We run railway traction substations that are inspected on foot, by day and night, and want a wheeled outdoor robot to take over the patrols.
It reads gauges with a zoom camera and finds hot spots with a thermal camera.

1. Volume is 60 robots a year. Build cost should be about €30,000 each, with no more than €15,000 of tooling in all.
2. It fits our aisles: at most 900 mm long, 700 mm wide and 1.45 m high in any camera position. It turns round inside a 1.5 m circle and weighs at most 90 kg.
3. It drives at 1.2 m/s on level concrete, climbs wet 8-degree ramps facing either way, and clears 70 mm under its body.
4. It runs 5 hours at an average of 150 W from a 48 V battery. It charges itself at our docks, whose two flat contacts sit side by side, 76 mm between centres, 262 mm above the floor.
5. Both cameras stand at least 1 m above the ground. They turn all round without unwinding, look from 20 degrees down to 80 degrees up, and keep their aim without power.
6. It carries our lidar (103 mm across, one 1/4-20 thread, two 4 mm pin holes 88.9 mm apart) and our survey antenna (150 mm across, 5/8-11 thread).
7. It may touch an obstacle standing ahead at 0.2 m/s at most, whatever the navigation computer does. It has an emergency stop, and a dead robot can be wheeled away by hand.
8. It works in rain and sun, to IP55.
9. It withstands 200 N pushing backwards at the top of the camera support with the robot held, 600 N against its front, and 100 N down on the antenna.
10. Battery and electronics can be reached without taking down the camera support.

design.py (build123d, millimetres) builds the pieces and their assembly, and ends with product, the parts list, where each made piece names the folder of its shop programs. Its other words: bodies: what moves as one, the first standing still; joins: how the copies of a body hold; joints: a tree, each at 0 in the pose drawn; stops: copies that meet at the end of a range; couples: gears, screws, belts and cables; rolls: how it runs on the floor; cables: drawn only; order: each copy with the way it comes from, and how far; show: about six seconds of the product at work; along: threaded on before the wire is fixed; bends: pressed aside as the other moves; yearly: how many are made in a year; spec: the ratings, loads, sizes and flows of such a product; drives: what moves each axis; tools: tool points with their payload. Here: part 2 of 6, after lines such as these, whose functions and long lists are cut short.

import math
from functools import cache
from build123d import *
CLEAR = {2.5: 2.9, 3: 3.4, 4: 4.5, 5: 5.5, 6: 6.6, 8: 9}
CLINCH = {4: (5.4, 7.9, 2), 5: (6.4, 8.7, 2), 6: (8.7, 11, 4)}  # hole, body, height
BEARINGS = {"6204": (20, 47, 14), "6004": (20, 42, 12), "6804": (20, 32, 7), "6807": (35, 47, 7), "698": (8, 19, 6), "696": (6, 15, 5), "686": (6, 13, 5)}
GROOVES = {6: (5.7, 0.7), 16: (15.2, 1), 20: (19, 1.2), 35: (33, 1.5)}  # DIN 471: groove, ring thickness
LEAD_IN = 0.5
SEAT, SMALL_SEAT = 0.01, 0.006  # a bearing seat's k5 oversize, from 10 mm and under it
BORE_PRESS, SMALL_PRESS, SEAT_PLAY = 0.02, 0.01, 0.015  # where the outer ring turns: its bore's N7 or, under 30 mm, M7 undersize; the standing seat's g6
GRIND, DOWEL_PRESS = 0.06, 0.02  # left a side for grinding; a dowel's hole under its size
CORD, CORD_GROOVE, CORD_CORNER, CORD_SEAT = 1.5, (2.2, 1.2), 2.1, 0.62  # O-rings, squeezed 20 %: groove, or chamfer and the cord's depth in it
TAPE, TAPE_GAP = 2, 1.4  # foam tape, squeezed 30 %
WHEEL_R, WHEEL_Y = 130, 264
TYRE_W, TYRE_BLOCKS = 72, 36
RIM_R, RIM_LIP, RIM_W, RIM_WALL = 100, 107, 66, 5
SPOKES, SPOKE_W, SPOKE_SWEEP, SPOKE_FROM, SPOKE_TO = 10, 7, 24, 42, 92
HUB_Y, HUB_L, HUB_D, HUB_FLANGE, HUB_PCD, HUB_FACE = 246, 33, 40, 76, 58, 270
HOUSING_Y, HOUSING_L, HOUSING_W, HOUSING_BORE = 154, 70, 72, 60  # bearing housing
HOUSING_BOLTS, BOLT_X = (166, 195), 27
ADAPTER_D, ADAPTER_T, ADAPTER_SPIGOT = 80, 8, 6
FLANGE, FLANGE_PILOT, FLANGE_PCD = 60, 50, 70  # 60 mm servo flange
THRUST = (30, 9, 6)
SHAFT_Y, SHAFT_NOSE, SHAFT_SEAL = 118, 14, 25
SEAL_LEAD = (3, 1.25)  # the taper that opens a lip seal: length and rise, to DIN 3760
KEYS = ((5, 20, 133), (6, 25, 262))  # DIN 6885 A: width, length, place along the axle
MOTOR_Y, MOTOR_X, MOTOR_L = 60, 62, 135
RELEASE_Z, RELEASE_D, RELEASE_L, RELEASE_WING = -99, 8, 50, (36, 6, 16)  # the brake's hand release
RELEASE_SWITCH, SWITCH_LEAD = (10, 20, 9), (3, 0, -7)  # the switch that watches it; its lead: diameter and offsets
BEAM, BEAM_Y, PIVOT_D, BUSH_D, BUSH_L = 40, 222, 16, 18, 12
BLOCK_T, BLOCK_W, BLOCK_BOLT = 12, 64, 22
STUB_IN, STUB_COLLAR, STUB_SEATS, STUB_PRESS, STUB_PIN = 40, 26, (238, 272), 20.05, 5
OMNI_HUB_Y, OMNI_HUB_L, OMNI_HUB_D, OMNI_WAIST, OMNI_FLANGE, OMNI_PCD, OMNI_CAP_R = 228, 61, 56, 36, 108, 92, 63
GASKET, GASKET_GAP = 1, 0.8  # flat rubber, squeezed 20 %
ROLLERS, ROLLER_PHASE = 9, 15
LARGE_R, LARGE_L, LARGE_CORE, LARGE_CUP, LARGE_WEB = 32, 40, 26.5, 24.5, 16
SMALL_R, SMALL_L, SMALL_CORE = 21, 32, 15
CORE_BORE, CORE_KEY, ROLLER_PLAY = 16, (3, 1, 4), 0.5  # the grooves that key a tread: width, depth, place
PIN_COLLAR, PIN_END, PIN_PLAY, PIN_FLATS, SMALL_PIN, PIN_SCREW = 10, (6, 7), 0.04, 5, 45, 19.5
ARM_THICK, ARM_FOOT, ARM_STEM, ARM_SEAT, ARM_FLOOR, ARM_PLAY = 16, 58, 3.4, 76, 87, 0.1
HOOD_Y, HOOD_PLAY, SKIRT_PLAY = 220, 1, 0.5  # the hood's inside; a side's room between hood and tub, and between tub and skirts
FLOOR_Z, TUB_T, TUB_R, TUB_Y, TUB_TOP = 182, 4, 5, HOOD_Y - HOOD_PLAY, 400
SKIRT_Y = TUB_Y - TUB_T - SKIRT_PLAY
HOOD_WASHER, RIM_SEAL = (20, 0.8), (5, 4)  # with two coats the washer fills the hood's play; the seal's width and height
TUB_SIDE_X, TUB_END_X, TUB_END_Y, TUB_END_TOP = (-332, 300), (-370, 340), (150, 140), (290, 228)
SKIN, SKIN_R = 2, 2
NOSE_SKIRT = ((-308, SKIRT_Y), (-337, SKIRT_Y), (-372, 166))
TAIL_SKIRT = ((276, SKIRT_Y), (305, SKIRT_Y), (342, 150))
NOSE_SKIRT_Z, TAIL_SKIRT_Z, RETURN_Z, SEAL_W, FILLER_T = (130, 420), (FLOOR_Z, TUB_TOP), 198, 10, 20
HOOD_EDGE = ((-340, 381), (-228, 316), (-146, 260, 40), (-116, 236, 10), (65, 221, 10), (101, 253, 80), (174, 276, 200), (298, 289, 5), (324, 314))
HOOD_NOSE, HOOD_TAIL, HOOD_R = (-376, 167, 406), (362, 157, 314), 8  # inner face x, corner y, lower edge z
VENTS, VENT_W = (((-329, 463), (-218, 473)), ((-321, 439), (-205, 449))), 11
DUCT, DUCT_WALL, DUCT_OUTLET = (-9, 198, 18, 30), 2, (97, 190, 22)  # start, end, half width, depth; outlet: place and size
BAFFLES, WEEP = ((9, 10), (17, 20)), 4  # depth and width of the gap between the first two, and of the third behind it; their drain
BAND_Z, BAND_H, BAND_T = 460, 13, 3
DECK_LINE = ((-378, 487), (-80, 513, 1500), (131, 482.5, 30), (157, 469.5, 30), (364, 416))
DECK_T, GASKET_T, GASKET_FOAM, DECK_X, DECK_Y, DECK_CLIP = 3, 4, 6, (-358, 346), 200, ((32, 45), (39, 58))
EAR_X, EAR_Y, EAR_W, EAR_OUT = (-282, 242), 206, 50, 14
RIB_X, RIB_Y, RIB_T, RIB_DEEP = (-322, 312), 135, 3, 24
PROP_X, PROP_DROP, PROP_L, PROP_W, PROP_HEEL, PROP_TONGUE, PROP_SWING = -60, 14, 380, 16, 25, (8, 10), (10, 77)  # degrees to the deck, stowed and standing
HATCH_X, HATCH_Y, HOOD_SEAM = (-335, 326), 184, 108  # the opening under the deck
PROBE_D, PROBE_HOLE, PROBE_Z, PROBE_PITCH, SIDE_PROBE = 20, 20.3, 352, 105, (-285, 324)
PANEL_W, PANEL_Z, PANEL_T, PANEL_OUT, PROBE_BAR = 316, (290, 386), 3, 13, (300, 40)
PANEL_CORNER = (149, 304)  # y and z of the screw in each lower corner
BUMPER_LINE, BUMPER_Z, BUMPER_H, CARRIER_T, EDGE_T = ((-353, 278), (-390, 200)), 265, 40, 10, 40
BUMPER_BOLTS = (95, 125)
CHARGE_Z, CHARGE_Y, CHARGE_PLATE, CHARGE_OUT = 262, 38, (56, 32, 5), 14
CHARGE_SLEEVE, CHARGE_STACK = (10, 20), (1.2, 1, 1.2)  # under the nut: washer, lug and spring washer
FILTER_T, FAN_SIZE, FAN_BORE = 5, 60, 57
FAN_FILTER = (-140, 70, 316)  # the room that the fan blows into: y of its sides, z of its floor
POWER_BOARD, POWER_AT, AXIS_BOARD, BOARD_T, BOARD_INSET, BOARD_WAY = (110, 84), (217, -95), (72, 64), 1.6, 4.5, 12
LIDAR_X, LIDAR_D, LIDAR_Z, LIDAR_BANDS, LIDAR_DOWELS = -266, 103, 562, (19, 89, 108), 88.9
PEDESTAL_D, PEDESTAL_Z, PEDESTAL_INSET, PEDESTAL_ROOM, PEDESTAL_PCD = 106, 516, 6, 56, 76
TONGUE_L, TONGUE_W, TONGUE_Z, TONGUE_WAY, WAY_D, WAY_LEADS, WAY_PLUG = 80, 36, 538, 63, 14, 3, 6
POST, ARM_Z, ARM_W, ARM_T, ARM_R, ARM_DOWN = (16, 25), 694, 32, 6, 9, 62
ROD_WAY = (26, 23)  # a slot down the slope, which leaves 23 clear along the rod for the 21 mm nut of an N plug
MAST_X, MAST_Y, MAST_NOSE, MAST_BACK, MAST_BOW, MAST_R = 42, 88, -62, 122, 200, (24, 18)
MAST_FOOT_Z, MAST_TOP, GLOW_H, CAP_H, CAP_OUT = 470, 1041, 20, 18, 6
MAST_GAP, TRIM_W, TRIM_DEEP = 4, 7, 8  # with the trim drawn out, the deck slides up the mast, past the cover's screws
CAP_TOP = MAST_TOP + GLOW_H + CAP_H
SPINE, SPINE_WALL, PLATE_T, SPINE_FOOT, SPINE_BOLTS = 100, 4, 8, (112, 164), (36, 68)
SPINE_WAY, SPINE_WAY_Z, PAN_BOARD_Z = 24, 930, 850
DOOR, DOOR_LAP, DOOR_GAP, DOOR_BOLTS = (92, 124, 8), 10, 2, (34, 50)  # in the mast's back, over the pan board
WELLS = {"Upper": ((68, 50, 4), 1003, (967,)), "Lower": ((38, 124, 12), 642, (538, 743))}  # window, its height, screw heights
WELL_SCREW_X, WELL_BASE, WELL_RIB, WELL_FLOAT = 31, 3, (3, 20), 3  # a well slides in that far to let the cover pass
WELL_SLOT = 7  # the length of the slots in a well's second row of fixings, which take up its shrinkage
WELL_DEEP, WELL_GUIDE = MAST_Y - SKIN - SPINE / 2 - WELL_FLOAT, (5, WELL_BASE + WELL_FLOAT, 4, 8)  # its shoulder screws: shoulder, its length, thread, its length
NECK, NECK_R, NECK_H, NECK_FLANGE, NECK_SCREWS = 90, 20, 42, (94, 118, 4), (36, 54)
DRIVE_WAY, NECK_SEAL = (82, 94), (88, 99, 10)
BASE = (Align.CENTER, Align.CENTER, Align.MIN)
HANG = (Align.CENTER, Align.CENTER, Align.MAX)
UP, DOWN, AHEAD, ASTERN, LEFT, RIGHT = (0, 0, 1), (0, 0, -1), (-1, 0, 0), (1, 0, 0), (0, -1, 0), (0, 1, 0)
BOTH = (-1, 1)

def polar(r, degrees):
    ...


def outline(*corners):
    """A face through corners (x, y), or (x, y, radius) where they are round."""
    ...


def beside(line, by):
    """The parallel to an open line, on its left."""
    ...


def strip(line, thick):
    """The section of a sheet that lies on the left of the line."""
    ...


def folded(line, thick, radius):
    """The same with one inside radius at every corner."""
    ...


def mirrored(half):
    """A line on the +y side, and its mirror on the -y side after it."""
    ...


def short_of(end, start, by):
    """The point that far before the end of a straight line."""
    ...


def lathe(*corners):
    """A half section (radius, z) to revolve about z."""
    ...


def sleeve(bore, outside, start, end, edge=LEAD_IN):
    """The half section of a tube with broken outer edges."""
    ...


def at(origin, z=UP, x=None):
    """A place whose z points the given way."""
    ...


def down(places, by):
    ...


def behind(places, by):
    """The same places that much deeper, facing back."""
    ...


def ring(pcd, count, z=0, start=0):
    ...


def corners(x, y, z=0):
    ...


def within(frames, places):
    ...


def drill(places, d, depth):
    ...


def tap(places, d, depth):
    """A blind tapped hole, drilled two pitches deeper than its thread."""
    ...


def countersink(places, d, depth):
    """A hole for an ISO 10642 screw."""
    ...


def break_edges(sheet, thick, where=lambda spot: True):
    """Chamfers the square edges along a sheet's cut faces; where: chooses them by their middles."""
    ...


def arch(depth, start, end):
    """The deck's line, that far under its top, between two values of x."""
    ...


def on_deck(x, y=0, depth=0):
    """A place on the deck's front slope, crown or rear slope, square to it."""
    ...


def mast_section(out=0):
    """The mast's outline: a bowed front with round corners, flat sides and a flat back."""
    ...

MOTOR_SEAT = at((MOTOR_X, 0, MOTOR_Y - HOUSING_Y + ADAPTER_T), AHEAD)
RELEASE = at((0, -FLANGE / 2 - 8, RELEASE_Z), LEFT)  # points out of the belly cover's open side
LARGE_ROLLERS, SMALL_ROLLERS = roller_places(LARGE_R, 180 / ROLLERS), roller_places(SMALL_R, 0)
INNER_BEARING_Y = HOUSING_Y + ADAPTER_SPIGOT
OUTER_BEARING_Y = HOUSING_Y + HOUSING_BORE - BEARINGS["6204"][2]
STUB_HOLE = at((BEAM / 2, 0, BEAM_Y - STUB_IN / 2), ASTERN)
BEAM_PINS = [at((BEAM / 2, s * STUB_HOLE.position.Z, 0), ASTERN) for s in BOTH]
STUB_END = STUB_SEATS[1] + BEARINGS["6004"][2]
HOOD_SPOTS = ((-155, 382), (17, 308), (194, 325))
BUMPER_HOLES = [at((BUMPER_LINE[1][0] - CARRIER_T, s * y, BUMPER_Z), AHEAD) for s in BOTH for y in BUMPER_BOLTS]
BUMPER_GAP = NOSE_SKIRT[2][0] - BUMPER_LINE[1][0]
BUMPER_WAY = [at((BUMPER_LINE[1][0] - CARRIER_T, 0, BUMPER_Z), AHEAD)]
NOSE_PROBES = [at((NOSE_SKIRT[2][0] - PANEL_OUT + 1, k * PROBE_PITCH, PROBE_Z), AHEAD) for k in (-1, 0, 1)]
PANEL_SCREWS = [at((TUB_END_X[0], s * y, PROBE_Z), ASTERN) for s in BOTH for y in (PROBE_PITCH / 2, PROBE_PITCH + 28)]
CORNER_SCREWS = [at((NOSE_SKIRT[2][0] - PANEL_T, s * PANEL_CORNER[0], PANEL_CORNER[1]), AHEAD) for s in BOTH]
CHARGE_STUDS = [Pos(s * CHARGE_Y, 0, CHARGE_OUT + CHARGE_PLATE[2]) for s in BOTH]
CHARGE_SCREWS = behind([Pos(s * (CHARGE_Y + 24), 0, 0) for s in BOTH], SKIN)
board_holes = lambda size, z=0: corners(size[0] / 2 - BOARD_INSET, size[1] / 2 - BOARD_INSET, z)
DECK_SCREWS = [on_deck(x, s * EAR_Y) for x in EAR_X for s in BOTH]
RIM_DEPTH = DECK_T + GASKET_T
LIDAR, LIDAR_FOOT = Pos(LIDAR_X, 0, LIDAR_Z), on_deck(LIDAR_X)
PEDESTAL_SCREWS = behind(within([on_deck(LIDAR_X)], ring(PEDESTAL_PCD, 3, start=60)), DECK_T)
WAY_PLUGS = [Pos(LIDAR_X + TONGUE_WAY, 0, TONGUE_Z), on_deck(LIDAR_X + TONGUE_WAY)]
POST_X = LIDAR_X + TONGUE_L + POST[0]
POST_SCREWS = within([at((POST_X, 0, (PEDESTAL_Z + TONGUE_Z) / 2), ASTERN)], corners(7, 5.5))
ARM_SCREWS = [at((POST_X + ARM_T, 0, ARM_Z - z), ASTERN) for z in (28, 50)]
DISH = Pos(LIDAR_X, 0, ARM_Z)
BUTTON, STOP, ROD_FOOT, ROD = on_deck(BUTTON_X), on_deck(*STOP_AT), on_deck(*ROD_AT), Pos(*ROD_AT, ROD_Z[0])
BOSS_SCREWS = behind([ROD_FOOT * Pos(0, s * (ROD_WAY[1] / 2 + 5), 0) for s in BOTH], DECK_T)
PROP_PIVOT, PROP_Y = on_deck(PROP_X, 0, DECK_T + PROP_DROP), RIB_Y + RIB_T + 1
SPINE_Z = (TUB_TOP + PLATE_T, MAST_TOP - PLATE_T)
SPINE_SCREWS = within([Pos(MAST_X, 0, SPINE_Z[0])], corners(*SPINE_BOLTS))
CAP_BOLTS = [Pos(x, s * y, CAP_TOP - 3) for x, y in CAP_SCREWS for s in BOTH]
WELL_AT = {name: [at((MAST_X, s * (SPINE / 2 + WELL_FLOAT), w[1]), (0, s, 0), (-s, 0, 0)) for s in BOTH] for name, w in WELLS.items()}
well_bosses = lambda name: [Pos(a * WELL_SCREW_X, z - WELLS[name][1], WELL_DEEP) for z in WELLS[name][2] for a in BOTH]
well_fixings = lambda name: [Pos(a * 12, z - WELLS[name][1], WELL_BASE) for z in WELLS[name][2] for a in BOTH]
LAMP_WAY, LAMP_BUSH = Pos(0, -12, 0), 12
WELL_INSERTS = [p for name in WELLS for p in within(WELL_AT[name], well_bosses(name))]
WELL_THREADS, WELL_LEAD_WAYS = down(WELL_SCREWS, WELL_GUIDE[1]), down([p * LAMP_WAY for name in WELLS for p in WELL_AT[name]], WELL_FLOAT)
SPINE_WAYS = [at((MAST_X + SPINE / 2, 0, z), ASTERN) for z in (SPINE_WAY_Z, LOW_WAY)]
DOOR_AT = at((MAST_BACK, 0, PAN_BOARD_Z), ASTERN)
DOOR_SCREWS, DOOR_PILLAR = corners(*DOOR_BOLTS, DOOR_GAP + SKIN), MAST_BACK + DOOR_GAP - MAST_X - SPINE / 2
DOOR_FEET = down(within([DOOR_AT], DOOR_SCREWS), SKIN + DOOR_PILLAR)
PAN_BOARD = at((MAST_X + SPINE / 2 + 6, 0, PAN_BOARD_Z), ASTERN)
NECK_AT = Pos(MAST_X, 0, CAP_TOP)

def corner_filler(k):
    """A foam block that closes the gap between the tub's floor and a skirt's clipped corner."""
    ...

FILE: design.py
@cache
def make_tail_filler():
    return corner_filler(1)


HOOD_UNDER = RIM_DEPTH + SKIN
HOOD_SIDE_X = (HOOD_EDGE[0][0], HOOD_EDGE[-1][0])


@cache
def make_hood_side(dressed=True):
    with BuildPart() as side:
        with BuildSketch(Plane.XZ):
            add(outline(*HOOD_EDGE, *arch(HOOD_UNDER, *HOOD_SIDE_X)[::-1]))
            for a, b in VENTS:
                SlotCenterPoint(((a[0] + b[0]) / 2, (a[1] + b[1]) / 2), b, VENT_W, mode=Mode.SUBTRACT)
        extrude(amount=SKIN)
        if dressed:  # the lower edge and the vents; the others are welded
            break_edges(side, SKIN, lambda spot: HOOD_SIDE_X[0] + 1 < spot.X < HOOD_SIDE_X[1] - 1 and spot.Z < on_deck(spot.X, 0, HOOD_UNDER + 1).position.Z)
        drill([at((x, 0, z), RIGHT) for x, z in HOOD_SPOTS], CLEAR[4], SKIN)
    return side.part


def hood_end(end, edge):
    """The hood's nose or tail: a face and two corner facets that meet the sides."""
    (x, y, low), hand, start = end, math.copysign(1, end[0]), 6
    top = lambda x: on_deck(x, 0, HOOD_UNDER).position.Z
    corner, side = (x, y), (edge[0], HOOD_Y)
    root = short_of(corner, side, start)
    high = top(x + hand * SKIN)
    extrude(Plane.XY.offset(low) * folded(mirrored([root, corner]), hand * SKIN, HOOD_R), high - low)
    facets = []
    for s in BOTH:
        way = Vector(side[0] - root[0], s * (side[1] - root[1]))
        facet = Plane((root[0], s * root[1], 0), way.normalized(), way.normalized().cross(Vector(UP)))
        last = top(side[0] + hand * SKIN)
        extrude(facet * outline((0, low), (way.length, edge[1]), (way.length, last), (0, high)), s * hand * SKIN)
        facets.append((facet, way.length))
    return facets


@cache
def make_hood_nose(dressed=True):
    with BuildPart() as nose:
        for facet, length in hood_end(HOOD_NOSE, HOOD_EDGE[0]):
            with BuildSketch(facet):
                with Locations((length / 2 + 2, BAND_Z)):
                    SlotOverall(length - 24, 8)
            extrude(amount=SKIN, both=True, mode=Mode.SUBTRACT)
        with BuildSketch(Plane.YZ.offset(HOOD_NOSE[0])):
            with Locations((0, BAND_Z)):
                SlotOverall(2 * HOOD_NOSE[1] - 40, 8)
        extrude(amount=-SKIN, mode=Mode.SUBTRACT)
        if dressed:  # the lower edge; the others are welded
            break_edges(nose, SKIN, lambda spot: spot.Z < HOOD_NOSE[2] + 1)
    return nose.part


@cache
def make_hood_tail(dressed=True):
    with BuildPart() as tail:
        hood_end(HOOD_TAIL, HOOD_EDGE[-1])
        if dressed:  # the lower edge; the others are welded
            break_edges(tail, SKIN, lambda spot: spot.Z < HOOD_TAIL[2] + 1)
    return tail.part


def hood_gap(k, start):
    """The gap between a skirt and the hood, in plan."""
    (_, side, end), hood = (NOSE_SKIRT, TAIL_SKIRT)[k], (HOOD_NOSE, HOOD_TAIL)[k]
    inner = mirrored([(start, side[1]), (*side, 4 + SKIN), (*end, 4 + SKIN)])
    outer = mirrored([(start, HOOD_Y), (HOOD_SIDE_X[k], HOOD_Y), (*hood[:2], HOOD_R)])
    return outline(*inner, *outer[::-1])


@cache
def make_nose_seal():  # a 7 mm strip, drawn squeezed, its ends turned down onto the tub
    low = HOOD_NOSE[2] + 2
    with BuildPart() as seal:
        extrude(Plane.XY.offset(low) * hood_gap(0, TUB_SIDE_X[0] + SEAL_W), SEAL_W)
        with Locations(*[(TUB_SIDE_X[0] + SEAL_W / 2, s * (HOOD_Y + SKIRT_Y) / 2, TUB_TOP) for s in BOTH]):
            Box(SEAL_W, HOOD_Y - SKIRT_Y, low - TUB_TOP, align=BASE)
    return seal.part


@cache
def make_tail_seal():  # a 25 mm strip, drawn squeezed to 20, above the fan's outlet
    with BuildPart() as seal:
        extrude(Plane.XY.offset(TUB_TOP) * hood_gap(1, TUB_SIDE_X[1]), -SEAL_W)
    return seal.part


@cache
def make_rim_seal():  # a 6 mm strip, drawn squeezed: it sticks in the hood, and comes down square on the tub's rim
    start, end = TUB_SIDE_X[0] + SEAL_W, TUB_SIDE_X[1]
    with BuildPart() as seal:
        with Locations(((start + end) / 2, 0, TUB_TOP)):
            Box(end - start, *RIM_SEAL, align=BASE)
    return seal.part


def arched_plate(depth, thick, ends, half, clips):
    """A plate that follows the deck's line, with its four corners clipped square to it."""
    extrude(Plane.XZ * strip(arch(depth, *ends), -thick), half, both=True)
    for hand, x, (along, across) in zip(BOTH, ends, clips):
        for s in BOTH:
            clip = outline((hand, s * (half - across * (1 + 1 / along))), (hand, s * (half + 1)), (-hand * along * (1 + 1 / across), s * (half + 1)))
            extrude(on_deck(x, 0, depth) * clip, 2 * thick, both=True, mode=Mode.SUBTRACT)


def deck_ears():
    for x in EAR_X:
        for s in BOTH:
            ear = outline((-EAR_W / 2, -2 * s), (-EAR_W / 2, 0), (10 - EAR_W / 2, s * EAR_OUT, 4), (EAR_W / 2 - 10, s * EAR_OUT, 4), (EAR_W / 2, 0), (EAR_W / 2, -2 * s))
            extrude(on_deck(x) * Pos(0, s * DECK_Y, 0) * ear, -DECK_T)


def hatch(depth, ends=HATCH_X):
    """The service opening, its ends cut square to the slopes."""
    for x, hand in zip(ends, BOTH):
        end = outline(*mirrored([(-hand * 70, HATCH_Y), (-hand * 26, HATCH_Y), (0, HATCH_Y - 38)]))
        extrude(on_deck(x, 0, depth) * end, 10, both=True, mode=Mode.SUBTRACT)
    with Locations((sum(HATCH_X) / 2, 0, TUB_TOP)):
        Box(HATCH_X[1] - HATCH_X[0] - 100, 2 * HATCH_Y, 200, align=BASE, mode=Mode.SUBTRACT)


@cache
def make_hood_top(rear=False, dressed=True):  # two U-shaped halves, butt-welded on the crown
    ends, half = (HOOD_NOSE[0] - SKIN, HOOD_TAIL[0] + SKIN), HOOD_Y + SKIN
    with BuildPart() as top:
        arched_plate(RIM_DEPTH, SKIN, ends, half, [(abs(x - side) - 1, half - e[1] - 1) for x, side, e in zip(ends, HOOD_SIDE_X, (HOOD_NOSE, HOOD_TAIL))])
        if dressed:  # the shoulder; the edge under it is welded
            upper = strip(arch(RIM_DEPTH + SKIN / 2, ends[0] - SKIN, ends[1] + SKIN), SKIN)
            break_edges(top, SKIN, lambda spot: upper.distance_to((spot.X, spot.Z, 0)) < SKIN / 4)
        hatch(RIM_DEPTH)
        drill(DECK_SCREWS, CLINCH[4][0], 2 * HOOD_UNDER)
        split(bisect_by=Plane(on_deck(HOOD_SEAM) * at((0, 0, 0), ASTERN)), keep=Keep.TOP if rear else Keep.BOTTOM)
    return top.part


def make_rear_hood_top(dressed=True):
    return make_hood_top(True, dressed)


@cache
def make_deck_gasket():  # 6 mm high; four spacers stop it at 4. A hollow D section, drawn solid
    top, width = RIM_DEPTH - GASKET_FOAM, DECK_Y - 1 - HATCH_Y
    with BuildPart() as gasket:
        arched_plate(top, GASKET_FOAM, (DECK_X[0] + 1, DECK_X[1] - 2), DECK_Y - 1, DECK_CLIP)
        hatch(top, (DECK_X[0] + 1 + width, DECK_X[1] - 2 - width))
    return gasket.part


def mast_opening(out, lean=0, mode=Mode.SUBTRACT):
    """The mast's outline through the deck, leaning part of the way toward the deck's normal."""
    middle = on_deck(MAST_X - 15)
    extrude(Plane.XY.offset(middle.position.Z) * mast_section(out), 40, dir=Plane(middle).z_dir * lean + Vector(UP) * (1 - lean), both=True, mode=mode)


@cache
def make_deck(dressed=True):
    with BuildPart() as deck:
        arched_plate(0, DECK_T, DECK_X, DECK_Y, DECK_CLIP)
        deck_ears()
        if dressed:
            break_edges(deck, DECK_T)
        mast_opening(MAST_GAP, lean=0.8)
        drill(DECK_SCREWS + BOSS_SCREWS, CLEAR[4], DECK_T)
        drill(PEDESTAL_SCREWS, CLEAR[5], DECK_T + 1)
        drill(down([BUTTON, STOP], -1), 22.3, DECK_T + 2)
        drill(down(WAY_PLUGS[1:], -1), WAY_D, DECK_T + 2)
        with BuildSketch(ROD_FOOT):
            SlotOverall(*ROD_WAY)
        extrude(amount=DECK_T + 1, both=True, mode=Mode.SUBTRACT)
    return deck.part


@cache
def make_deck_rib():  # with the cross ribs, a frame that keeps the deck from bowing on its gasket
    with BuildPart() as rib:
        extrude(Plane.XZ * strip(arch(DECK_T, *RIB_X), -RIB_DEEP), RIB_T / 2, both=True)
        drill([PROP_PIVOT * at((0, RIB_T / 2, 0), RIGHT)], CLEAR[5], RIB_T)
    return rib.part


@cache
def make_cross_rib():
    with BuildPart() as rib:
        Box(RIB_T, 2 * RIB_Y - RIB_T, RIB_DEEP, align=HANG)
    return rib.part


@cache
def make_deck_prop():  # it swings down until its heel meets the raised deck, and its tongue stands in the mast's bridge
    lean = math.degrees(math.asin((PROP_DROP - PROP_W / 2) / PROP_HEEL))
    heel = polar(PROP_HEEL, 180 - lean + PROP_SWING[1])
    with BuildPart() as prop:
        with BuildSketch(Plane.XZ):
            Rectangle(PROP_L, PROP_W, align=(Align.MIN, Align.CENTER))
            SlotCenterPoint((heel[0] / 2, heel[1] / 2), heel, PROP_W)
            with Locations((PROP_L, 0)):
                RectangleRounded(2 * PROP_TONGUE[0], PROP_TONGUE[1], 2)
            Circle(5.3 / 2, mode=Mode.SUBTRACT)
        extrude(amount=RIB_T / 2, both=True)
    return prop.part


@cache
def make_mast_trim():  # an L strip, pushed into the gap by hand; its leg is squeezed 0.5 from each side
    line = [*DECK_LINE[:2], DECK_LINE[2][:2]]
    with BuildPart() as leg:
        extrude(Plane.XZ * strip(line, -TRIM_DEEP), DECK_Y, both=True)
        mast_opening(MAST_GAP + 0.5, lean=0.8, mode=Mode.INTERSECT)
    with BuildPart() as trim:
        extrude(Plane.XZ * strip(line, SKIN), DECK_Y, both=True)
        mast_opening(TRIM_W, mode=Mode.INTERSECT)
        add(leg.part)
        mast_opening(-0.5)
    return trim.part


@cache
def make_vent_duct():
    """A louvre behind the hood's two slots. A jet meets the baffle behind its slot; air passes between the two and round a third to the filter. Water runs down the floor and out of the lower slot."""
    (start, end, half, deep), ((first, gap), (second, width)) = DUCT, BAFFLES
    from_end = (Align.MAX, Align.CENTER, Align.MIN)
    with BuildPart() as duct:
        with BuildSketch() as room:
            with Locations(((start + end) / 2, 0)):
                RectangleRounded(end - start, 2 * half, 3)
        extrude(offset(room.sketch, DUCT_WALL, mode=Mode.PRIVATE), deep)
        extrude(room.sketch, deep - DUCT_WALL, mode=Mode.SUBTRACT)
        with Locations((DUCT_OUTLET[0], 0, deep)):
            Box(*DUCT_OUTLET[1:], DUCT_WALL, align=HANG, mode=Mode.SUBTRACT)
        with Locations(*[(end, s * (half + gap / 2) / 2, first) for s in BOTH]):
            Box(end - start - WEEP, half - gap / 2, DUCT_WALL, align=from_end)
        with Locations((end, 0, second)):
            Box(end - start, width, DUCT_WALL, align=from_end)
        with Locations((DUCT_OUTLET[0], 0, first)):
            Box(DUCT_WALL, 2 * (half - WEEP), deep - first, align=BASE)  # ties the baffles together
    return duct.part


@cache
def make_vent_filter():
    with BuildPart() as mat:
        Box(DUCT_OUTLET[1] + 8, DUCT_OUTLET[2] + 10, FILTER_T, align=BASE)
    return mat.part


@cache
def make_fan_filter():  # a 25 mm strip, drawn squeezed to 20, that hangs from the tail seal as a U round the fan's outlet
    (left, right, low), top, start = FAN_FILTER, TUB_TOP - SEAL_W, TAIL_SKIRT[2][0]
    with BuildPart() as mat:
        extrude(Plane.YZ.offset(start) * outline((left, top), (left, low, 2 * SEAL_W), (right, low, 2 * SEAL_W), (right, top), (right - SEAL_W, top), (right - SEAL_W, low + SEAL_W, SEAL_W),
                                                 (left + SEAL_W, low + SEAL_W, SEAL_W), (left + SEAL_W, top)), HOOD_TAIL[0] - start, dir=ASTERN)
    return mat.part


@cache
def make_nose_band():
    corner, side = HOOD_NOSE[:2], (HOOD_SIDE_X[0], HOOD_Y)
    with BuildPart() as band:
        extrude(Plane.XY.offset(BAND_Z) * strip(beside(mirrored([side, (*corner, HOOD_R)]), -SKIN), -BAND_T), BAND_H / 2, both=True)
    return band.part


@cache
def make_nose_leds():
    corner, side = HOOD_NOSE[:2], short_of((HOOD_SIDE_X[0], HOOD_Y), HOOD_NOSE, 8)
    with BuildPart() as leds:
        extrude(Plane.XY.offset(BAND_Z) * strip(mirrored([side, (*corner, HOOD_R)]), 3), 7, both=True)
    return leds.part


@cache
def make_probe_panel():
    face, (low, high) = Plane.YZ.offset(NOSE_SKIRT[2][0]), PANEL_Z
    with BuildPart() as panel:
        with BuildSketch(face):
            with Locations((0, (low + high) / 2)):
                RectangleRounded(PANEL_W, high - low, 8)
        extrude(amount=-PANEL_T)
        for out, less in ((PANEL_T, 0), (PANEL_OUT - 1, 9)):
            with BuildSketch(face.offset(-out)):
                with Locations((0, PROBE_Z)):
                    RectangleRounded(PROBE_BAR[0] - less, PROBE_BAR[1] - less, 14 - less / 2)
        loft()
        x = NOSE_SKIRT[2][0] - PANEL_T
        extrude(Plane.XZ * outline((x, low + 22), (x - 12, low + 6, 2), (x - 12, low), (x, low)), PANEL_CORNER[0] - 7, both=True)  # drip ledge
        drill(CORNER_SCREWS, CLEAR[4], PANEL_T)
        drill(NOSE_PROBES, PROBE_HOLE + 0.2, PANEL_OUT)
        drill(down(PANEL_SCREWS, SKIN), 5, 9)
    return panel.part


@cache
def make_bumper_carrier(dressed=True):
    with BuildPart() as carrier:
        extrude(Plane.XY.offset(BUMPER_Z) * folded(mirrored(BUMPER_LINE), -CARRIER_T, 30), BUMPER_H / 2, both=True)
        if dressed:
            break_edges(carrier, CARRIER_T)
        drill(BUMPER_HOLES, 6, CARRIER_T)
        drill(BUMPER_WAY, 10, CARRIER_T)
    return carrier.part


@cache
def make_contact_edge():
    line = beside(mirrored([BUMPER_LINE[0], (*BUMPER_LINE[1], 30)]), -CARRIER_T)
    with BuildPart() as edge:
        extrude(Plane.XY.offset(BUMPER_Z) * strip(beside(line, -3), 3 - EDGE_T), BUMPER_H / 2, both=True)
        crest = outline(*beside(line, 1 - EDGE_T))
        fillet([e for e in edge.edges() if abs(e.tangent_at().Z) < 0.1 and not crest.is_inside((e.position_at(0.5).X, e.position_at(0.5).Y, 0)) and (e.length > EDGE_T or e.geom_type == GeomType.CIRCLE)], 14)
        extrude(Plane.XY.offset(BUMPER_Z) * strip(line, -3), BUMPER_H / 2 - 4, both=True)
    return edge.part


@cache
def make_bumper_block():
    with BuildPart() as block:
        Box(50, 30, BUMPER_GAP, align=BASE)
        drill([Pos(s * (BUMPER_BOLTS[1] - BUMPER_BOLTS[0]) / 2, 0, BUMPER_GAP) for s in BOTH], CLEAR[6], BUMPER_GAP)
    return block.part


@cache
def make_charging_block():
    with BuildPart() as block:
        with BuildSketch():
            RectangleRounded(150, 46, 6)
        extrude(amount=CHARGE_OUT + 2)
        with Locations(*down(CHARGE_STUDS, CHARGE_PLATE[2])):
            Box(CHARGE_PLATE[0] + 0.6, CHARGE_PLATE[1] + 0.6, 2, align=BASE, mode=Mode.SUBTRACT)
            Cylinder(8, CHARGE_SLEEVE[1], align=HANG)
        drill(down(CHARGE_STUDS, CHARGE_PLATE[2]), CHARGE_SLEEVE[0] + 0.4, CHARGE_SLEEVE[1])
        drill(down(CHARGE_SCREWS, SKIN), 5, 9)
    return block.part


@cache
def make_charging_plate():  # its screw lies flush, and clamps it on a brass sleeve that carries the current
    with BuildPart() as plate:
        with BuildSketch():
            RectangleRounded(*CHARGE_PLATE[:2], 3)
        extrude(amount=-CHARGE_PLATE[2])
        countersink([Pos()], 5, CHARGE_PLATE[2])
    return plate.part


# ---------------------------------------------------------------- on the deck
def pedestal_plan(inset):
    with BuildSketch() as plan:
        Circle(PEDESTAL_D / 2 - inset)
        Rectangle(TONGUE_L - inset, TONGUE_W - 2 * inset, align=(Align.MIN, Align.CENTER))
        fillet(plan.vertices().filter_by_position(Axis.X, 20, PEDESTAL_D / 2 - inset - 0.1), 7)
    return plan.sketch


@cache
def make_lidar_pedestal():
    low = LIDAR_FOOT.position.Z - 6
    with BuildPart() as pedestal:
        extrude(Pos(LIDAR_X, 0, PEDESTAL_Z) * pedestal_plan(0), TONGUE_Z - PEDESTAL_Z)
        extrude(Pos(LIDAR_X, 0, low) * pedestal_plan(PEDESTAL_INSET), PEDESTAL_Z - low)
        with Locations(LIDAR):
            Cylinder(PEDESTAL_D / 2, LIDAR_Z - TONGUE_Z, align=HANG)
        split(bisect_by=Plane(LIDAR_FOOT))
        drill(down([LIDAR], 10), PEDESTAL_ROOM, LIDAR_Z - low)
        drill([LIDAR], CLEAR[6], 10)
        drill(within([LIDAR], ring(LIDAR_DOWELS, 2, start=90)), 4 - DOWEL_PRESS, 8)
        drill(WAY_PLUGS[:1], WAY_D, TONGUE_Z - low)
        tap(down(PEDESTAL_SCREWS, DECK_T), 5, 11)
        tap(down(POST_SCREWS, POST[0]), 4, 7)
    return pedestal.part

@cache
def make_cable_plug():  # seals the lidar's and the dish's leads where they go in
    with BuildPart() as plug:
        Cylinder(WAY_D / 2 + 0.3, WAY_PLUG, align=HANG)
        drill([Pos(0, s * WAY_LEADS, 0) for s in BOTH], 5, WAY_PLUG)
    return plug.part


@cache
def make_antenna_post():
    with BuildPart() as post:
        with Locations((POST_X - POST[0] / 2, 0, PEDESTAL_Z - 2)):
            Box(*POST, ARM_Z - ARM_T - ARM_R + 1 - PEDESTAL_Z, align=BASE)
        drill(POST_SCREWS, CLEAR[4], POST[0])
        drill(down(ARM_SCREWS, ARM_T), 4, POST[0])
    return post.part


@cache
def make_antenna_arm():
    with BuildPart() as arm:
        extrude(Plane.XZ * folded([(POST_X + ARM_T, ARM_Z - ARM_DOWN), (POST_X + ARM_T, ARM_Z), (LIDAR_X, ARM_Z)], ARM_T, ARM_R), ARM_W / 2, both=True)
        with Locations(DISH):
            Cylinder(ARM_W / 2 + 7, ARM_T, align=HANG)
        drill([DISH], 16.5, ARM_T)
        drill(ARM_SCREWS, CLEAR[4], ARM_T)
    return arm.part


@cache
def make_antenna_boss():
    with BuildPart() as boss:
        with Locations(ROD):
            Cone(26, 19, 26, align=HANG)
        split(bisect_by=Plane(ROD_FOOT))
        drill([ROD], 16.2, 3)
        with BuildSketch(ROD * Pos(0, 0, -3)):
            RegularPolygon(9.7, 6, major_radius=False)  # holds the antenna's nut
        extrude(amount=-3, mode=Mode.SUBTRACT)
        drill(down([ROD], 6), ROD_WAY[1], 26)
        drill(down(BOSS_SCREWS, DECK_T), 5, 7.5)
    return boss.part


# ---------------------------------------------------------------- mast
@cache
def make_spine():
    with BuildPart() as spine:
        with BuildSketch(Plane.XY.offset(SPINE_Z[0])):
            with Locations((MAST_X, 0)):
                RectangleRounded(SPINE, SPINE, 2 * SPINE_WALL)
                RectangleRounded(SPINE - 2 * SPINE_WALL, SPINE - 2 * SPINE_WALL, SPINE_WALL, mode=Mode.SUBTRACT)
        extrude(amount=SPINE_Z[1] - SPINE_Z[0])
        drill(WELL_THREADS, WELL_GUIDE[2], SPINE_WALL)
        drill(within([PAN_BOARD], board_holes(AXIS_BOARD, -6)), 3, SPINE_WALL)
        drill(WELL_LEAD_WAYS, LAMP_BUSH, SPINE_WALL)
        drill(SPINE_WAYS, SPINE_WAY, SPINE_WALL)
        drill(DOOR_FEET, 4, SPINE_WALL)
    return spine.part


@cache
def make_spine_foot():
    with BuildPart() as foot:
        with BuildSketch(Plane.XY.offset(TUB_TOP)):
            with Locations((MAST_X, 0)):
                RectangleRounded(*SPINE_FOOT, 8)
                Circle(25, mode=Mode.SUBTRACT)
        extrude(amount=PLATE_T)
        drill(SPINE_SCREWS, CLEAR[8], PLATE_T)
    return foot.part


def drive_way():
    with BuildSketch() as way:
        with Locations((MAST_X, 0)):
            RectangleRounded(*DRIVE_WAY, 7)
    return way.sketch


@cache
def make_spine_head():
    with BuildPart() as head:
        extrude(Pos(0, 0, MAST_TOP) * mast_section(-SKIN - 1), -PLATE_T)
        extrude(Pos(0, 0, MAST_TOP) * drive_way(), -PLATE_T, mode=Mode.SUBTRACT)
        drill(CAP_BOLTS, 5, 60)
        drill([Pos(MAST_X + SPINE / 2 + 12, 0, MAST_TOP)], 8, PLATE_T)
    return head.part


def window(name, out=0):
    width, height, radius = WELLS[name][0]
    with BuildSketch() as opening:
        RectangleRounded(width + 2 * out, height + 2 * out, radius + out)
    return opening.sketch


@cache
def make_mast_cover(dressed=True):
    with BuildPart() as cover:
        with BuildSketch(Plane.XY.offset(MAST_FOOT_Z)):
            add(mast_section())
            add(mast_section(-SKIN), mode=Mode.SUBTRACT)
            with Locations((MAST_BACK, 0)):
                Rectangle(4 * SKIN, 0.2, mode=Mode.SUBTRACT)  # welded seam
        extrude(amount=MAST_TOP - MAST_FOOT_Z)
        for name in WELLS:
            for place in WELL_AT[name]:
                extrude(place * window(name), WELL_DEEP + SKIN, mode=Mode.SUBTRACT)
        if dressed:  # both ends and the windows, but not the seam
            break_edges(cover, SKIN, lambda spot: abs(spot.Y) > 1 or spot.X < MAST_X)
        drill(down(WELL_INSERTS, -SKIN), CLEAR[6], SKIN)
        extrude(DOOR_AT * door_plan(0), -SKIN, mode=Mode.SUBTRACT)
    return cover.part


def door_plan(out):
    with BuildSketch() as plan:
        RectangleRounded(DOOR[0] + 2 * out, DOOR[1] + 2 * out, DOOR[2] + out)
    return plan.sketch


@cache
def make_mast_door():
    with BuildPart() as door:
        extrude(Pos(0, 0, DOOR_GAP) * door_plan(DOOR_LAP), SKIN)
        drill(DOOR_SCREWS, CLEAR[4], SKIN)
    return door.part


@cache
def make_door_gasket():  # 3 mm foam, squeezed to 2
    with BuildPart() as gasket:
        extrude(Pos(0, 0, DOOR_GAP) * door_plan(DOOR_LAP - 1), -DOOR_GAP - 1)
        extrude(Pos(0, 0, DOOR_GAP) * door_plan(1), -DOOR_GAP - 1, mode=Mode.SUBTRACT)
    return gasket.part


def lamp_well(name):
    """A recess behind one of the mast's windows, with the bosses that carry the cover."""
    (_, height, _), middle, rows = WELLS[name]
    low, high = min(min(rows) - middle - 9, -height / 2 - 3), max(max(rows) - middle + 9, height / 2 + 3)
    bush, fixings = WELL_FLOAT + SPINE_WALL + 1, well_fixings(name)
    with BuildPart() as well:
        with BuildSketch():
            with Locations((0, (low + high) / 2)):
                RectangleRounded(2 * WELL_SCREW_X + 18, high - low, 5)
        extrude(amount=WELL_BASE)
        extrude(window(name, 3), WELL_DEEP - TAPE_GAP)
        with Locations(*well_bosses(name)):
            Cylinder(7.5, WELL_DEEP, align=HANG)
        with Locations(*[(s * WELL_SCREW_X, (low + high) / 2, 0) for s in BOTH]):
            Box(WELL_RIB[0], high - low - 4, WELL_RIB[1], align=BASE)
        extrude(Pos(0, 0, WELL_BASE) * window(name), WELL_DEEP, mode=Mode.SUBTRACT)
        drill(well_bosses(name), 7, 14)
        drill(fixings[:2], CLEAR[WELL_GUIDE[0]], WELL_BASE)
        if len(rows) > 1:
            with BuildSketch():
                with Locations(*down(fixings[2:], WELL_BASE)):
                    SlotOverall(WELL_SLOT, CLEAR[WELL_GUIDE[0]], rotation=90)
            extrude(amount=WELL_BASE, mode=Mode.SUBTRACT)
        with Locations(LAMP_WAY):
            Cylinder(LAMP_BUSH / 2 - 0.3, bush, align=HANG)  # lines the lead's hole in the spine
        drill(down([LAMP_WAY], -WELL_BASE), 8, WELL_BASE + bush)
    return well.part


@cache
def make_upper_lamp_well():
    return lamp_well("Upper")


@cache
def make_lower_lamp_well():
    return lamp_well("Lower")


@cache
def make_well_seal(name):
    with BuildPart() as seal:
        extrude(Pos(0, 0, WELL_DEEP - TAPE_GAP) * window(name, 3), TAPE)
        extrude(Pos(0, 0, WELL_DEEP - TAPE_GAP) * window(name, 0.2), TAPE, mode=Mode.SUBTRACT)
    return seal.part


@cache
def make_band_seal():
    with BuildPart() as seal:
        extrude(Pos(0, 0, MAST_TOP + TAPE_GAP) * mast_section(-0.2), -TAPE)
        extrude(Pos(0, 0, MAST_TOP + TAPE_GAP) * mast_section(-6.2), -TAPE, mode=Mode.SUBTRACT)
    return seal.part


@cache
def make_mast_band():
    with BuildPart() as band:
        extrude(Pos(0, 0, MAST_TOP + TAPE_GAP) * mast_section(CAP_OUT), GLOW_H - TAPE_GAP)
        extrude(Pos(0, 0, MAST_TOP) * mast_section(-8), GLOW_H, mode=Mode.SUBTRACT)
    return band.part


@cache
def make_mast_leds():
    with BuildPart() as leds:
        extrude(Pos(0, 0, MAST_TOP + 5) * mast_section(-8), 10)
        extrude(Pos(0, 0, MAST_TOP + 5) * mast_section(-10), 10, mode=Mode.SUBTRACT)
    return leds.part


def cord_path(size, width):
    """A band of that width round a rectangle with round corners."""
    with BuildSketch() as band:
        RectangleRounded(size[0] + width, size[1] + width, size[2] + width / 2)
        RectangleRounded(size[0] - width, size[1] - width, size[2] - width / 2, mode=Mode.SUBTRACT)
    return band.sketch


@cache
def make_mast_cap():
    with BuildPart() as cap:
        extrude(Pos(0, 0, CAP_TOP) * mast_section(CAP_OUT), -CAP_H)
        fillet(cap.edges().group_by(Axis.Z)[-1], 4)
        extrude(Pos(0, 0, CAP_TOP) * drive_way(), -CAP_H, mode=Mode.SUBTRACT)
        extrude(NECK_AT * cord_path(NECK_SEAL, CORD_GROOVE[0]), -CORD_GROOVE[1], mode=Mode.SUBTRACT)
        drill(down(CAP_BOLTS, -3), 10, 3)
        drill(CAP_BOLTS, CLEAR[5], CAP_H)
        tap(within([NECK_AT], corners(*NECK_SCREWS)), 4, 10)
    return cap.part


# ---------------------------------------------------------------- front drives; z is the distance from the robot's middle
FLANGE_BOLTS = ring(FLANGE_PCD, 4, start=45)


@cache
def make_bearing_housing():
    rise, end = FLOOR_Z - WHEEL_R, HOUSING_Y + HOUSING_L
    with BuildPart() as housing:
        half = HOUSING_W / 2
        extrude(Plane.XY.offset(HOUSING_Y) * outline((-half, -half, 12), (half, -half, 12), (half, rise), (-half, rise)), HOUSING_L)
        mouth = behind([Pos(0, 0, HOUSING_Y)], 0)
        drill(mouth, BEARINGS["6204"][1], HOUSING_BORE)
        drill(mouth, 40, HOUSING_L)
        chamfer([e for e in housing.edges().filter_by(GeomType.CIRCLE) if e.is_closed and e.arc_center.Z in (HOUSING_Y, end)], LEAD_IN)
        tap(within(mouth, FLANGE_BOLTS), 5, 12)
        tap([at((a * BOLT_X, rise, y), RIGHT) for a in BOTH for y in HOUSING_BOLTS], 6, 15)
    return housing.part


def spacer(bore, outside, length):
    with BuildPart() as tube:
        revolve(sleeve(bore, outside, 0, length), Axis.Z)
    return tube.part


@cache
def make_drive_spacer():  # between the outer rings
    return spacer(40, BEARINGS["6204"][1] - 0.2, OUTER_BEARING_Y - INNER_BEARING_Y - BEARINGS["6204"][2])


@cache
def make_reducer_adapter():
    back, spigot, rim = HOUSING_Y - ADAPTER_T, BEARINGS["6204"][1] / 2 - 0.02, ADAPTER_D / 2
    with BuildPart() as adapter:
        revolve(lathe((19, back + 3.5), (FLANGE_PILOT / 2 + 0.02, back + 3.5), (FLANGE_PILOT / 2 + 0.02, back + LEAD_IN), (FLANGE_PILOT / 2 + 0.52, back), (rim, back), (rim, HOUSING_Y),
                      (spigot, HOUSING_Y), (spigot, INNER_BEARING_Y - LEAD_IN), (spigot - LEAD_IN, INNER_BEARING_Y), (19, INNER_BEARING_Y)), Axis.Z)
        drill(down(FLANGE_BOLTS, -HOUSING_Y), CLEAR[5], ADAPTER_T)
    return adapter.part


def groove(d, face, way, r):
    """The four corners of a circlip's groove in a shaft of radius r; the ring bears on the face and lies on that side of it."""
    root, thick = GROOVES[d]
    start, end = sorted((face, face + way * (thick + 0.1)))
    return (r, start), (root / 2, start), (root / 2, end), (r, end)


KEY_DEPTH = {5: 3, 6: 3.5}


def key_place(k):
    width, _, y = KEYS[k]
    return at(((SHAFT_NOSE, 20)[k] / 2 - KEY_DEPTH[width], 0, y), ASTERN, UP)


@cache
def make_drive_shaft(stock=0):  # the seal's land is hardened and ground
    nose, seat, land, end = SHAFT_NOSE / 2 - 0.01, 10 + SEAT / 2 + stock, SHAFT_SEAL / 2 + stock, HUB_Y + HUB_L - 1
    shoulder, step = HOUSING_Y + HOUSING_BORE, HOUSING_Y - 2
    with BuildPart() as shaft:
        revolve(lathe((0, SHAFT_Y), (nose - 1, SHAFT_Y), (nose, SHAFT_Y + 1), (nose, step), (seat - 1, step), (seat, step + 1), *groove(20, INNER_BEARING_Y, -1, seat), (seat, shoulder),
                      (land - 1, shoulder), (land, shoulder + 2), (land, HUB_Y - SEAL_LEAD[0]), (land - SEAL_LEAD[1], HUB_Y),
                      (9.99, HUB_Y), (9.99, end - 1), (9, end), (0, end)), Axis.Z)
        for k, (width, length, _) in enumerate(KEYS):
            with BuildSketch(key_place(k)):
                SlotOverall(length, width)
            extrude(amount=width, mode=Mode.SUBTRACT)
        tap([Pos(0, 0, end)], 8, 18)
    return shaft.part


@cache
def make_wheel_hub():
    end, r, flange = HUB_Y + HUB_L, HUB_D / 2 - 0.03, HUB_FLANGE / 2
    with BuildPart() as hub:
        revolve(lathe((10, HUB_Y + 0.3), (10.3, HUB_Y), (r, HUB_Y), (r, HUB_FACE - 10), (flange, HUB_FACE - 10), (flange, HUB_FACE), (r, HUB_FACE), (r, end - 1), (r - 1, end), (10, end)), Axis.Z)
        with Locations((0, 0, HUB_Y)):
            Box(12.8, KEYS[1][0] + 0.03, HUB_L, align=(Align.MIN, Align.CENTER, Align.MIN), mode=Mode.SUBTRACT)
        drill(ring(HUB_PCD, 5, HUB_FACE, 36), 6, 10)
    return hub.part


@cache
def make_hub_washer():
    with BuildPart() as washer:
        revolve(sleeve(CLEAR[8], 34, 0, 4, 1), Axis.Z)
    return washer.part


RIM_Y = (WHEEL_Y - RIM_W / 2, WHEEL_Y + RIM_W / 2)
RIM_BOSS = HUB_FACE + 16
RIM_BOLTS = ring(HUB_PCD, 5, RIM_BOSS - 6, 36)


def spoke_window():
    """The opening between two swept spokes."""
    with BuildSketch() as opening:
        pitch, far = 360 / SPOKES, SPOKE_TO + 8
        sides = [beside([polar(SPOKE_FROM - 8, a), polar(far, a + SPOKE_SWEEP)], s * SPOKE_W / 2) for a, s in ((0, 1), (pitch, -1))]
        add(outline(*sides[0], polar(far + 20, SPOKE_SWEEP + pitch / 2), *sides[1][::-1]))
        Circle(SPOKE_TO, mode=Mode.INTERSECT)
        Circle(SPOKE_FROM, mode=Mode.SUBTRACT)
        fillet(opening.vertices(), 4.5)
    return opening.sketch


@cache
def make_rim_blank():
    (inner, outer), bore, wall = RIM_Y, HUB_D / 2, RIM_R - RIM_WALL
    with BuildPart() as rim:
        revolve(lathe((bore, HUB_FACE + 1), (bore + 1, HUB_FACE), (wall, HUB_FACE), (wall, inner), (RIM_R + 1, inner), (RIM_R + 3, inner + 2), (RIM_R + 3, inner + 4),
                      (RIM_R, inner + 4), (RIM_R, outer - 5), (RIM_LIP, outer - 5), (RIM_LIP, outer - 1), (RIM_LIP - 1, outer), (wall + 2, outer), (wall - 1, outer - 3), (SPOKE_FROM, RIM_BOSS), (bore, RIM_BOSS)), Axis.Z)
    return rim.part


@cache
def make_rim():
    with BuildPart() as rim:
        add(make_rim_blank())
        for k in range(SPOKES):
            extrude(Location((0, 0, RIM_Y[0]), (0, 0, 360 * k / SPOKES)) * spoke_window(), RIM_W, mode=Mode.SUBTRACT)
        drill(down(RIM_BOLTS, -6), 11, 6)
        drill(RIM_BOLTS, CLEAR[6], 10)
    return rim.part


@cache
def make_tyre():  # solid rubber, stretched over the rim's low lip and bonded to its seat
    half, seat, shoulder = TYRE_W / 2, RIM_W / 2, WHEEL_R - 5
    ribs = [p for z in (-14, 0, 14) for p in ((WHEEL_R, z - 1.5), (WHEEL_R - 2.5, z - 1), (WHEEL_R - 2.5, z + 1), (WHEEL_R, z + 1.5))]
    with BuildPart() as tyre:
        revolve(lathe((RIM_R, 4 - seat), (RIM_R + 3, 4 - seat), (RIM_R + 3, -seat), (RIM_LIP + 6, -half), (shoulder, -half, 6), (WHEEL_R, -20), *ribs, (WHEEL_R, 20),
                      (shoulder, half, 6), (RIM_LIP + 6, half), (RIM_LIP, seat), (RIM_LIP, seat - 5), (RIM_R, seat - 5)), Axis.Z)
        with Locations(*[Rot(0, 0, 360 * (k + s / 4) / TYRE_BLOCKS) * Pos(WHEEL_R - 2, 0, s * 29) * Rot(20 * s, 17 * -s, 0) for k in range(TYRE_BLOCKS) for s in BOTH]):
            Box(6, 3.5, 16, mode=Mode.SUBTRACT)
    return tyre.part


@cache
def make_reducer_case():
    mouth, axis = [MOTOR_SEAT * Rot(180, 0, 0)], MOTOR_SEAT.position.Z
    with BuildPart() as case:
        Box(FLANGE, FLANGE, 8, align=HANG)
        with Locations(*mouth):
            Box(FLANGE, FLANGE, 26, align=HANG)
            Cylinder(20, MOTOR_X, align=HANG)
        Cylinder(FLANGE / 2 - 0.5, 28 - axis, align=HANG)
        Cylinder(FLANGE_PILOT / 2, 3, align=BASE)
        drill([Pos(0, 0, 3)], 24.2, 14 - axis)
        drill(mouth, FLANGE_PILOT + 0.04, 4)
        drill(mouth, 22.2, MOTOR_X)
        drill(down([Pos(), *mouth], THRUST[1] - 0.1), THRUST[0] + 0.2, THRUST[2] + 0.2)
        drill(FLANGE_BOLTS, CLEAR[5], 8)
        drill(within(mouth, FLANGE_BOLTS), 5, 12)
    return case.part


@cache
def make_reducer_output():  # hollow, for a 14 mm keyed shaft
    with BuildPart() as output:
        Cylinder(12, 10 - MOTOR_SEAT.position.Z, align=HANG)
        with Locations((0, 0, -THRUST[1])):
            Cylinder(THRUST[0] / 2, THRUST[2], align=HANG)
        drill([Pos()], SHAFT_NOSE, 30)
        Box(SHAFT_NOSE / 2 + 2.3, KEYS[0][0] + 0.03, 30, align=(Align.MIN, Align.CENTER, Align.MAX), mode=Mode.SUBTRACT)
    return output.part


@cache
def make_reducer_input():
    with BuildPart() as sleeve_in:
        revolve(lathe((7, 6), (11, 6), (11, MOTOR_X - 12.3), (0, MOTOR_X - 12.3), (0, 31), (7, 31)), Axis.Z)
        revolve(sleeve(20, THRUST[0], THRUST[1], THRUST[1] + THRUST[2]), Axis.Z)
        with Locations((0, 0, 6)):
            Box(9.3, 5.03, 25, align=(Align.MIN, Align.CENTER, Align.MIN), mode=Mode.SUBTRACT)
    return sleeve_in.part


@cache
def make_motor_case():  # flange, stator, brake and encoder
    with BuildPart() as case:
        Box(FLANGE, FLANGE, 7, align=HANG)
        Cylinder(FLANGE_PILOT / 2, 3, align=BASE)
        for start, end, size in ((7, 70, FLANGE), (70, 72, FLANGE - 3), (72, 108, FLANGE), (108, MOTOR_L - 6, FLANGE - 6)):
            with BuildSketch(Plane.XY.offset(-start)):
                Rectangle(size, size)
                Circle(FLANGE / 2 + 0.5, mode=Mode.INTERSECT)
            extrude(amount=start - end)
        with Locations(*[(s * 9, 0, 6 - MOTOR_L) for s in BOTH]):
            Cylinder(7, 6, align=HANG)  # power and feedback sockets
        with Locations(RELEASE):
            Cylinder(RELEASE_D, 12, align=HANG)
        drill([RELEASE], RELEASE_D + 0.1, 12)
        drill(down([RELEASE], 7.9), RELEASE_D + 2.2, 4.2)
        drill([Pos(0, 0, 3)], 14.2, MOTOR_L - 15)
        drill([Pos(0, 0, -14)], 31, 51)
        drill([Pos(0, 0, -84)], 41, 7)
        drill(FLANGE_BOLTS, CLEAR[5], 7)
    return case.part


@cache
def make_motor_rotor():  # keyed shaft, magnets and brake disc
    with BuildPart() as rotor:
        revolve(lathe((0, 19 - MOTOR_L), (7, 19 - MOTOR_L), (7, -90), (20, -90), (20, -85), (7, -85), (7, -64), (15, -64), (15, -15), (7, -15), (7, 29), (6, 30), (0, 30)), Axis.Z)
        with BuildSketch(Plane.YZ.offset(4)):
            with Locations((0, 18)):
                SlotOverall(20, 5, rotation=90)
        extrude(amount=5)
    return rotor.part


@cache
def make_brake_lever():  # a quarter turn lifts the brake's armature and latches it
    r = RELEASE_D / 2
    with BuildPart() as lever:
        with Locations((0, 0, RELEASE_L)):
            Box(*RELEASE_WING, align=BASE)
        fillet(lever.edges().filter_by(Axis.Y), 4)
        revolve(lathe((0, -12), (r + 1, -12), (r + 1, -8), (r, -8), (r, RELEASE_L + 4), (0, RELEASE_L + 4)), Axis.Z)
    return lever.part


@cache
def make_release_switch():  # a cam in the release's boss forces its contact open as the lever leaves the shut place, before the brake lifts
    with BuildPart() as switch:
        Box(*RELEASE_SWITCH)
        fillet(switch.edges().filter_by(Axis.Z), 1)
        with Locations(at((0, RELEASE_SWITCH[1] / 2, 1.5), RIGHT)):
            Cylinder(2, 1, align=BASE)
    return switch.part


# ---------------------------------------------------------------- rear axle and omni wheels
@cache
def make_rear_beam():
    with BuildPart() as beam:
        Box(BEAM, 2 * BEAM_Y, BEAM)
        drill([at((BEAM / 2, 0, 0), ASTERN)], BUSH_D, BEAM)
        drill([at((0, s * BEAM_Y, 0), (0, s, 0)) for s in BOTH], 20, STUB_IN + 4)
        drill(BEAM_PINS, STUB_PIN, BEAM)
    return beam.part


@cache
def make_pivot_block():
    rise, half = FLOOR_Z - WHEEL_R, BLOCK_W / 2
    with BuildPart() as block:
        extrude(outline((-half, rise), (-half, rise - 24), (-16, -20, 12), (16, -20, 12), (half, rise - 24), (half, rise)), BLOCK_T / 2, both=True)
        drill([Pos(0, 0, BLOCK_T / 2)], PIVOT_D, BLOCK_T)
        tap([at((s * BLOCK_BOLT, rise, 0), RIGHT) for s in BOTH], 6, 15)
    return block.part


PIVOT_END = BOLT_X + BLOCK_T / 2


@cache
def make_pivot_pin():
    r, (root, thick) = PIVOT_D / 2 - 0.02, GROOVES[PIVOT_D]
    with BuildPart() as pin:
        revolve(lathe((0, -PIVOT_END - 4), (10, -PIVOT_END - 4), (11, -PIVOT_END - 3), (11, -PIVOT_END), (r, -PIVOT_END), (r, PIVOT_END), (root / 2, PIVOT_END), (root / 2, PIVOT_END + thick + 0.1),
                      (r, PIVOT_END + thick + 0.1), (r, PIVOT_END + 3), (r - 1, PIVOT_END + 4), (0, PIVOT_END + 4)), Axis.Z)
    return pin.part


@cache
def make_stub_blank(stock):
    start, shank, land, seat, end = BEAM_Y - STUB_IN, STUB_PRESS / 2 + stock, STUB_COLLAR / 2 + stock, 10 - SEAT_PLAY / 2 + stock, STUB_END + 5
    with BuildPart() as axle:
        revolve(lathe((0, start), (9.5, start), (shank, start + 2), (shank, BEAM_Y), (land, BEAM_Y), (land, STUB_SEATS[0] - SEAL_LEAD[0]), (land - SEAL_LEAD[1], STUB_SEATS[0]), (seat, STUB_SEATS[0]),
                      *groove(20, STUB_END, 1, seat), (seat, end - 1), (seat - 1, end), (0, end)), Axis.Z)
    return axle.part


@cache
def make_stub_axle():  # pressed into the beam and pinned
    with BuildPart() as axle:
        add(make_stub_blank(0))
        drill([STUB_HOLE], STUB_PIN, BEAM)
    return axle.part


OMNI_END = OMNI_HUB_Y + OMNI_HUB_L - WHEEL_Y
OMNI_SHOULDERS = (STUB_SEATS[0] + BEARINGS["6004"][2] - WHEEL_Y, STUB_SEATS[1] - WHEEL_Y)
OMNI_CAP_SCREWS = ring(OMNI_HUB_D - 6.4, 3, OMNI_END + GASKET_GAP + 3)
FORK_SCREWS = ring(OMNI_PCD, 2 * ROLLERS, ARM_THICK / 2, 90 / ROLLERS)


@cache
def make_omni_hub():  # z from the wheel's middle plane; a bearing is pressed in from each end
    start, face, r, bore, waist = OMNI_HUB_Y - WHEEL_Y, -ARM_THICK / 2, OMNI_HUB_D / 2 - 0.03, (BEARINGS["6004"][1] - BORE_PRESS) / 2, OMNI_WAIST / 2
    inner, outer = OMNI_SHOULDERS
    with BuildPart() as hub:
        revolve(lathe((bore + LEAD_IN, start), (r, start), (r, face - 10), (OMNI_FLANGE / 2, face - 10), (OMNI_FLANGE / 2, face), (r, face), (r, OMNI_END - LEAD_IN), (r - LEAD_IN, OMNI_END),
                      (bore + LEAD_IN, OMNI_END), (bore, OMNI_END - LEAD_IN), (bore, outer), (waist, outer), (waist, inner), (bore, inner), (bore, start + LEAD_IN)), Axis.Z)
        drill(down(FORK_SCREWS, ARM_THICK), 5, 10)
        tap(down(OMNI_CAP_SCREWS, GASKET_GAP + 3), 3, 7)
    return hub.part


@cache
def make_omni_spacer():  # between the inner rings; its collar keeps it near the hub's axis until the stub comes
    (start, end), bore, r, collar = OMNI_SHOULDERS, 10.1, 12.5, OMNI_WAIST / 2 - 0.4
    with BuildPart() as tube:
        revolve(lathe((bore + LEAD_IN, start), (r, start), (r, start + 8), (collar, start + 8), (collar, end - 8), (r, end - 8), (r, end), (bore + LEAD_IN, end), (bore, end - LEAD_IN), (bore, start + LEAD_IN)), Axis.Z)
    return tube.part


@cache
def make_omni_gasket():
    with BuildPart() as gasket:
        Cylinder(OMNI_HUB_D / 2 + 1, GASKET, align=HANG)
        drill([Pos()], BEARINGS["6004"][1], GASKET)
        drill(down(OMNI_CAP_SCREWS, OMNI_CAP_SCREWS[0].position.Z), 3.2, GASKET)
    return gasket.part


LARGE_SHOULDER, SMALL_SHOULDER = LARGE_WEB / 2 + ROLLER_PLAY, SMALL_L / 2 + ROLLER_PLAY
ARM_SOCKET = LARGE_ROLLERS[0] * Pos(0, 0, -LARGE_SHOULDER)
ARM_TIP = WHEEL_R - SMALL_R - PIN_FLATS / 2
PIN_FLAT_Z = SMALL_L / 2 + 4.2
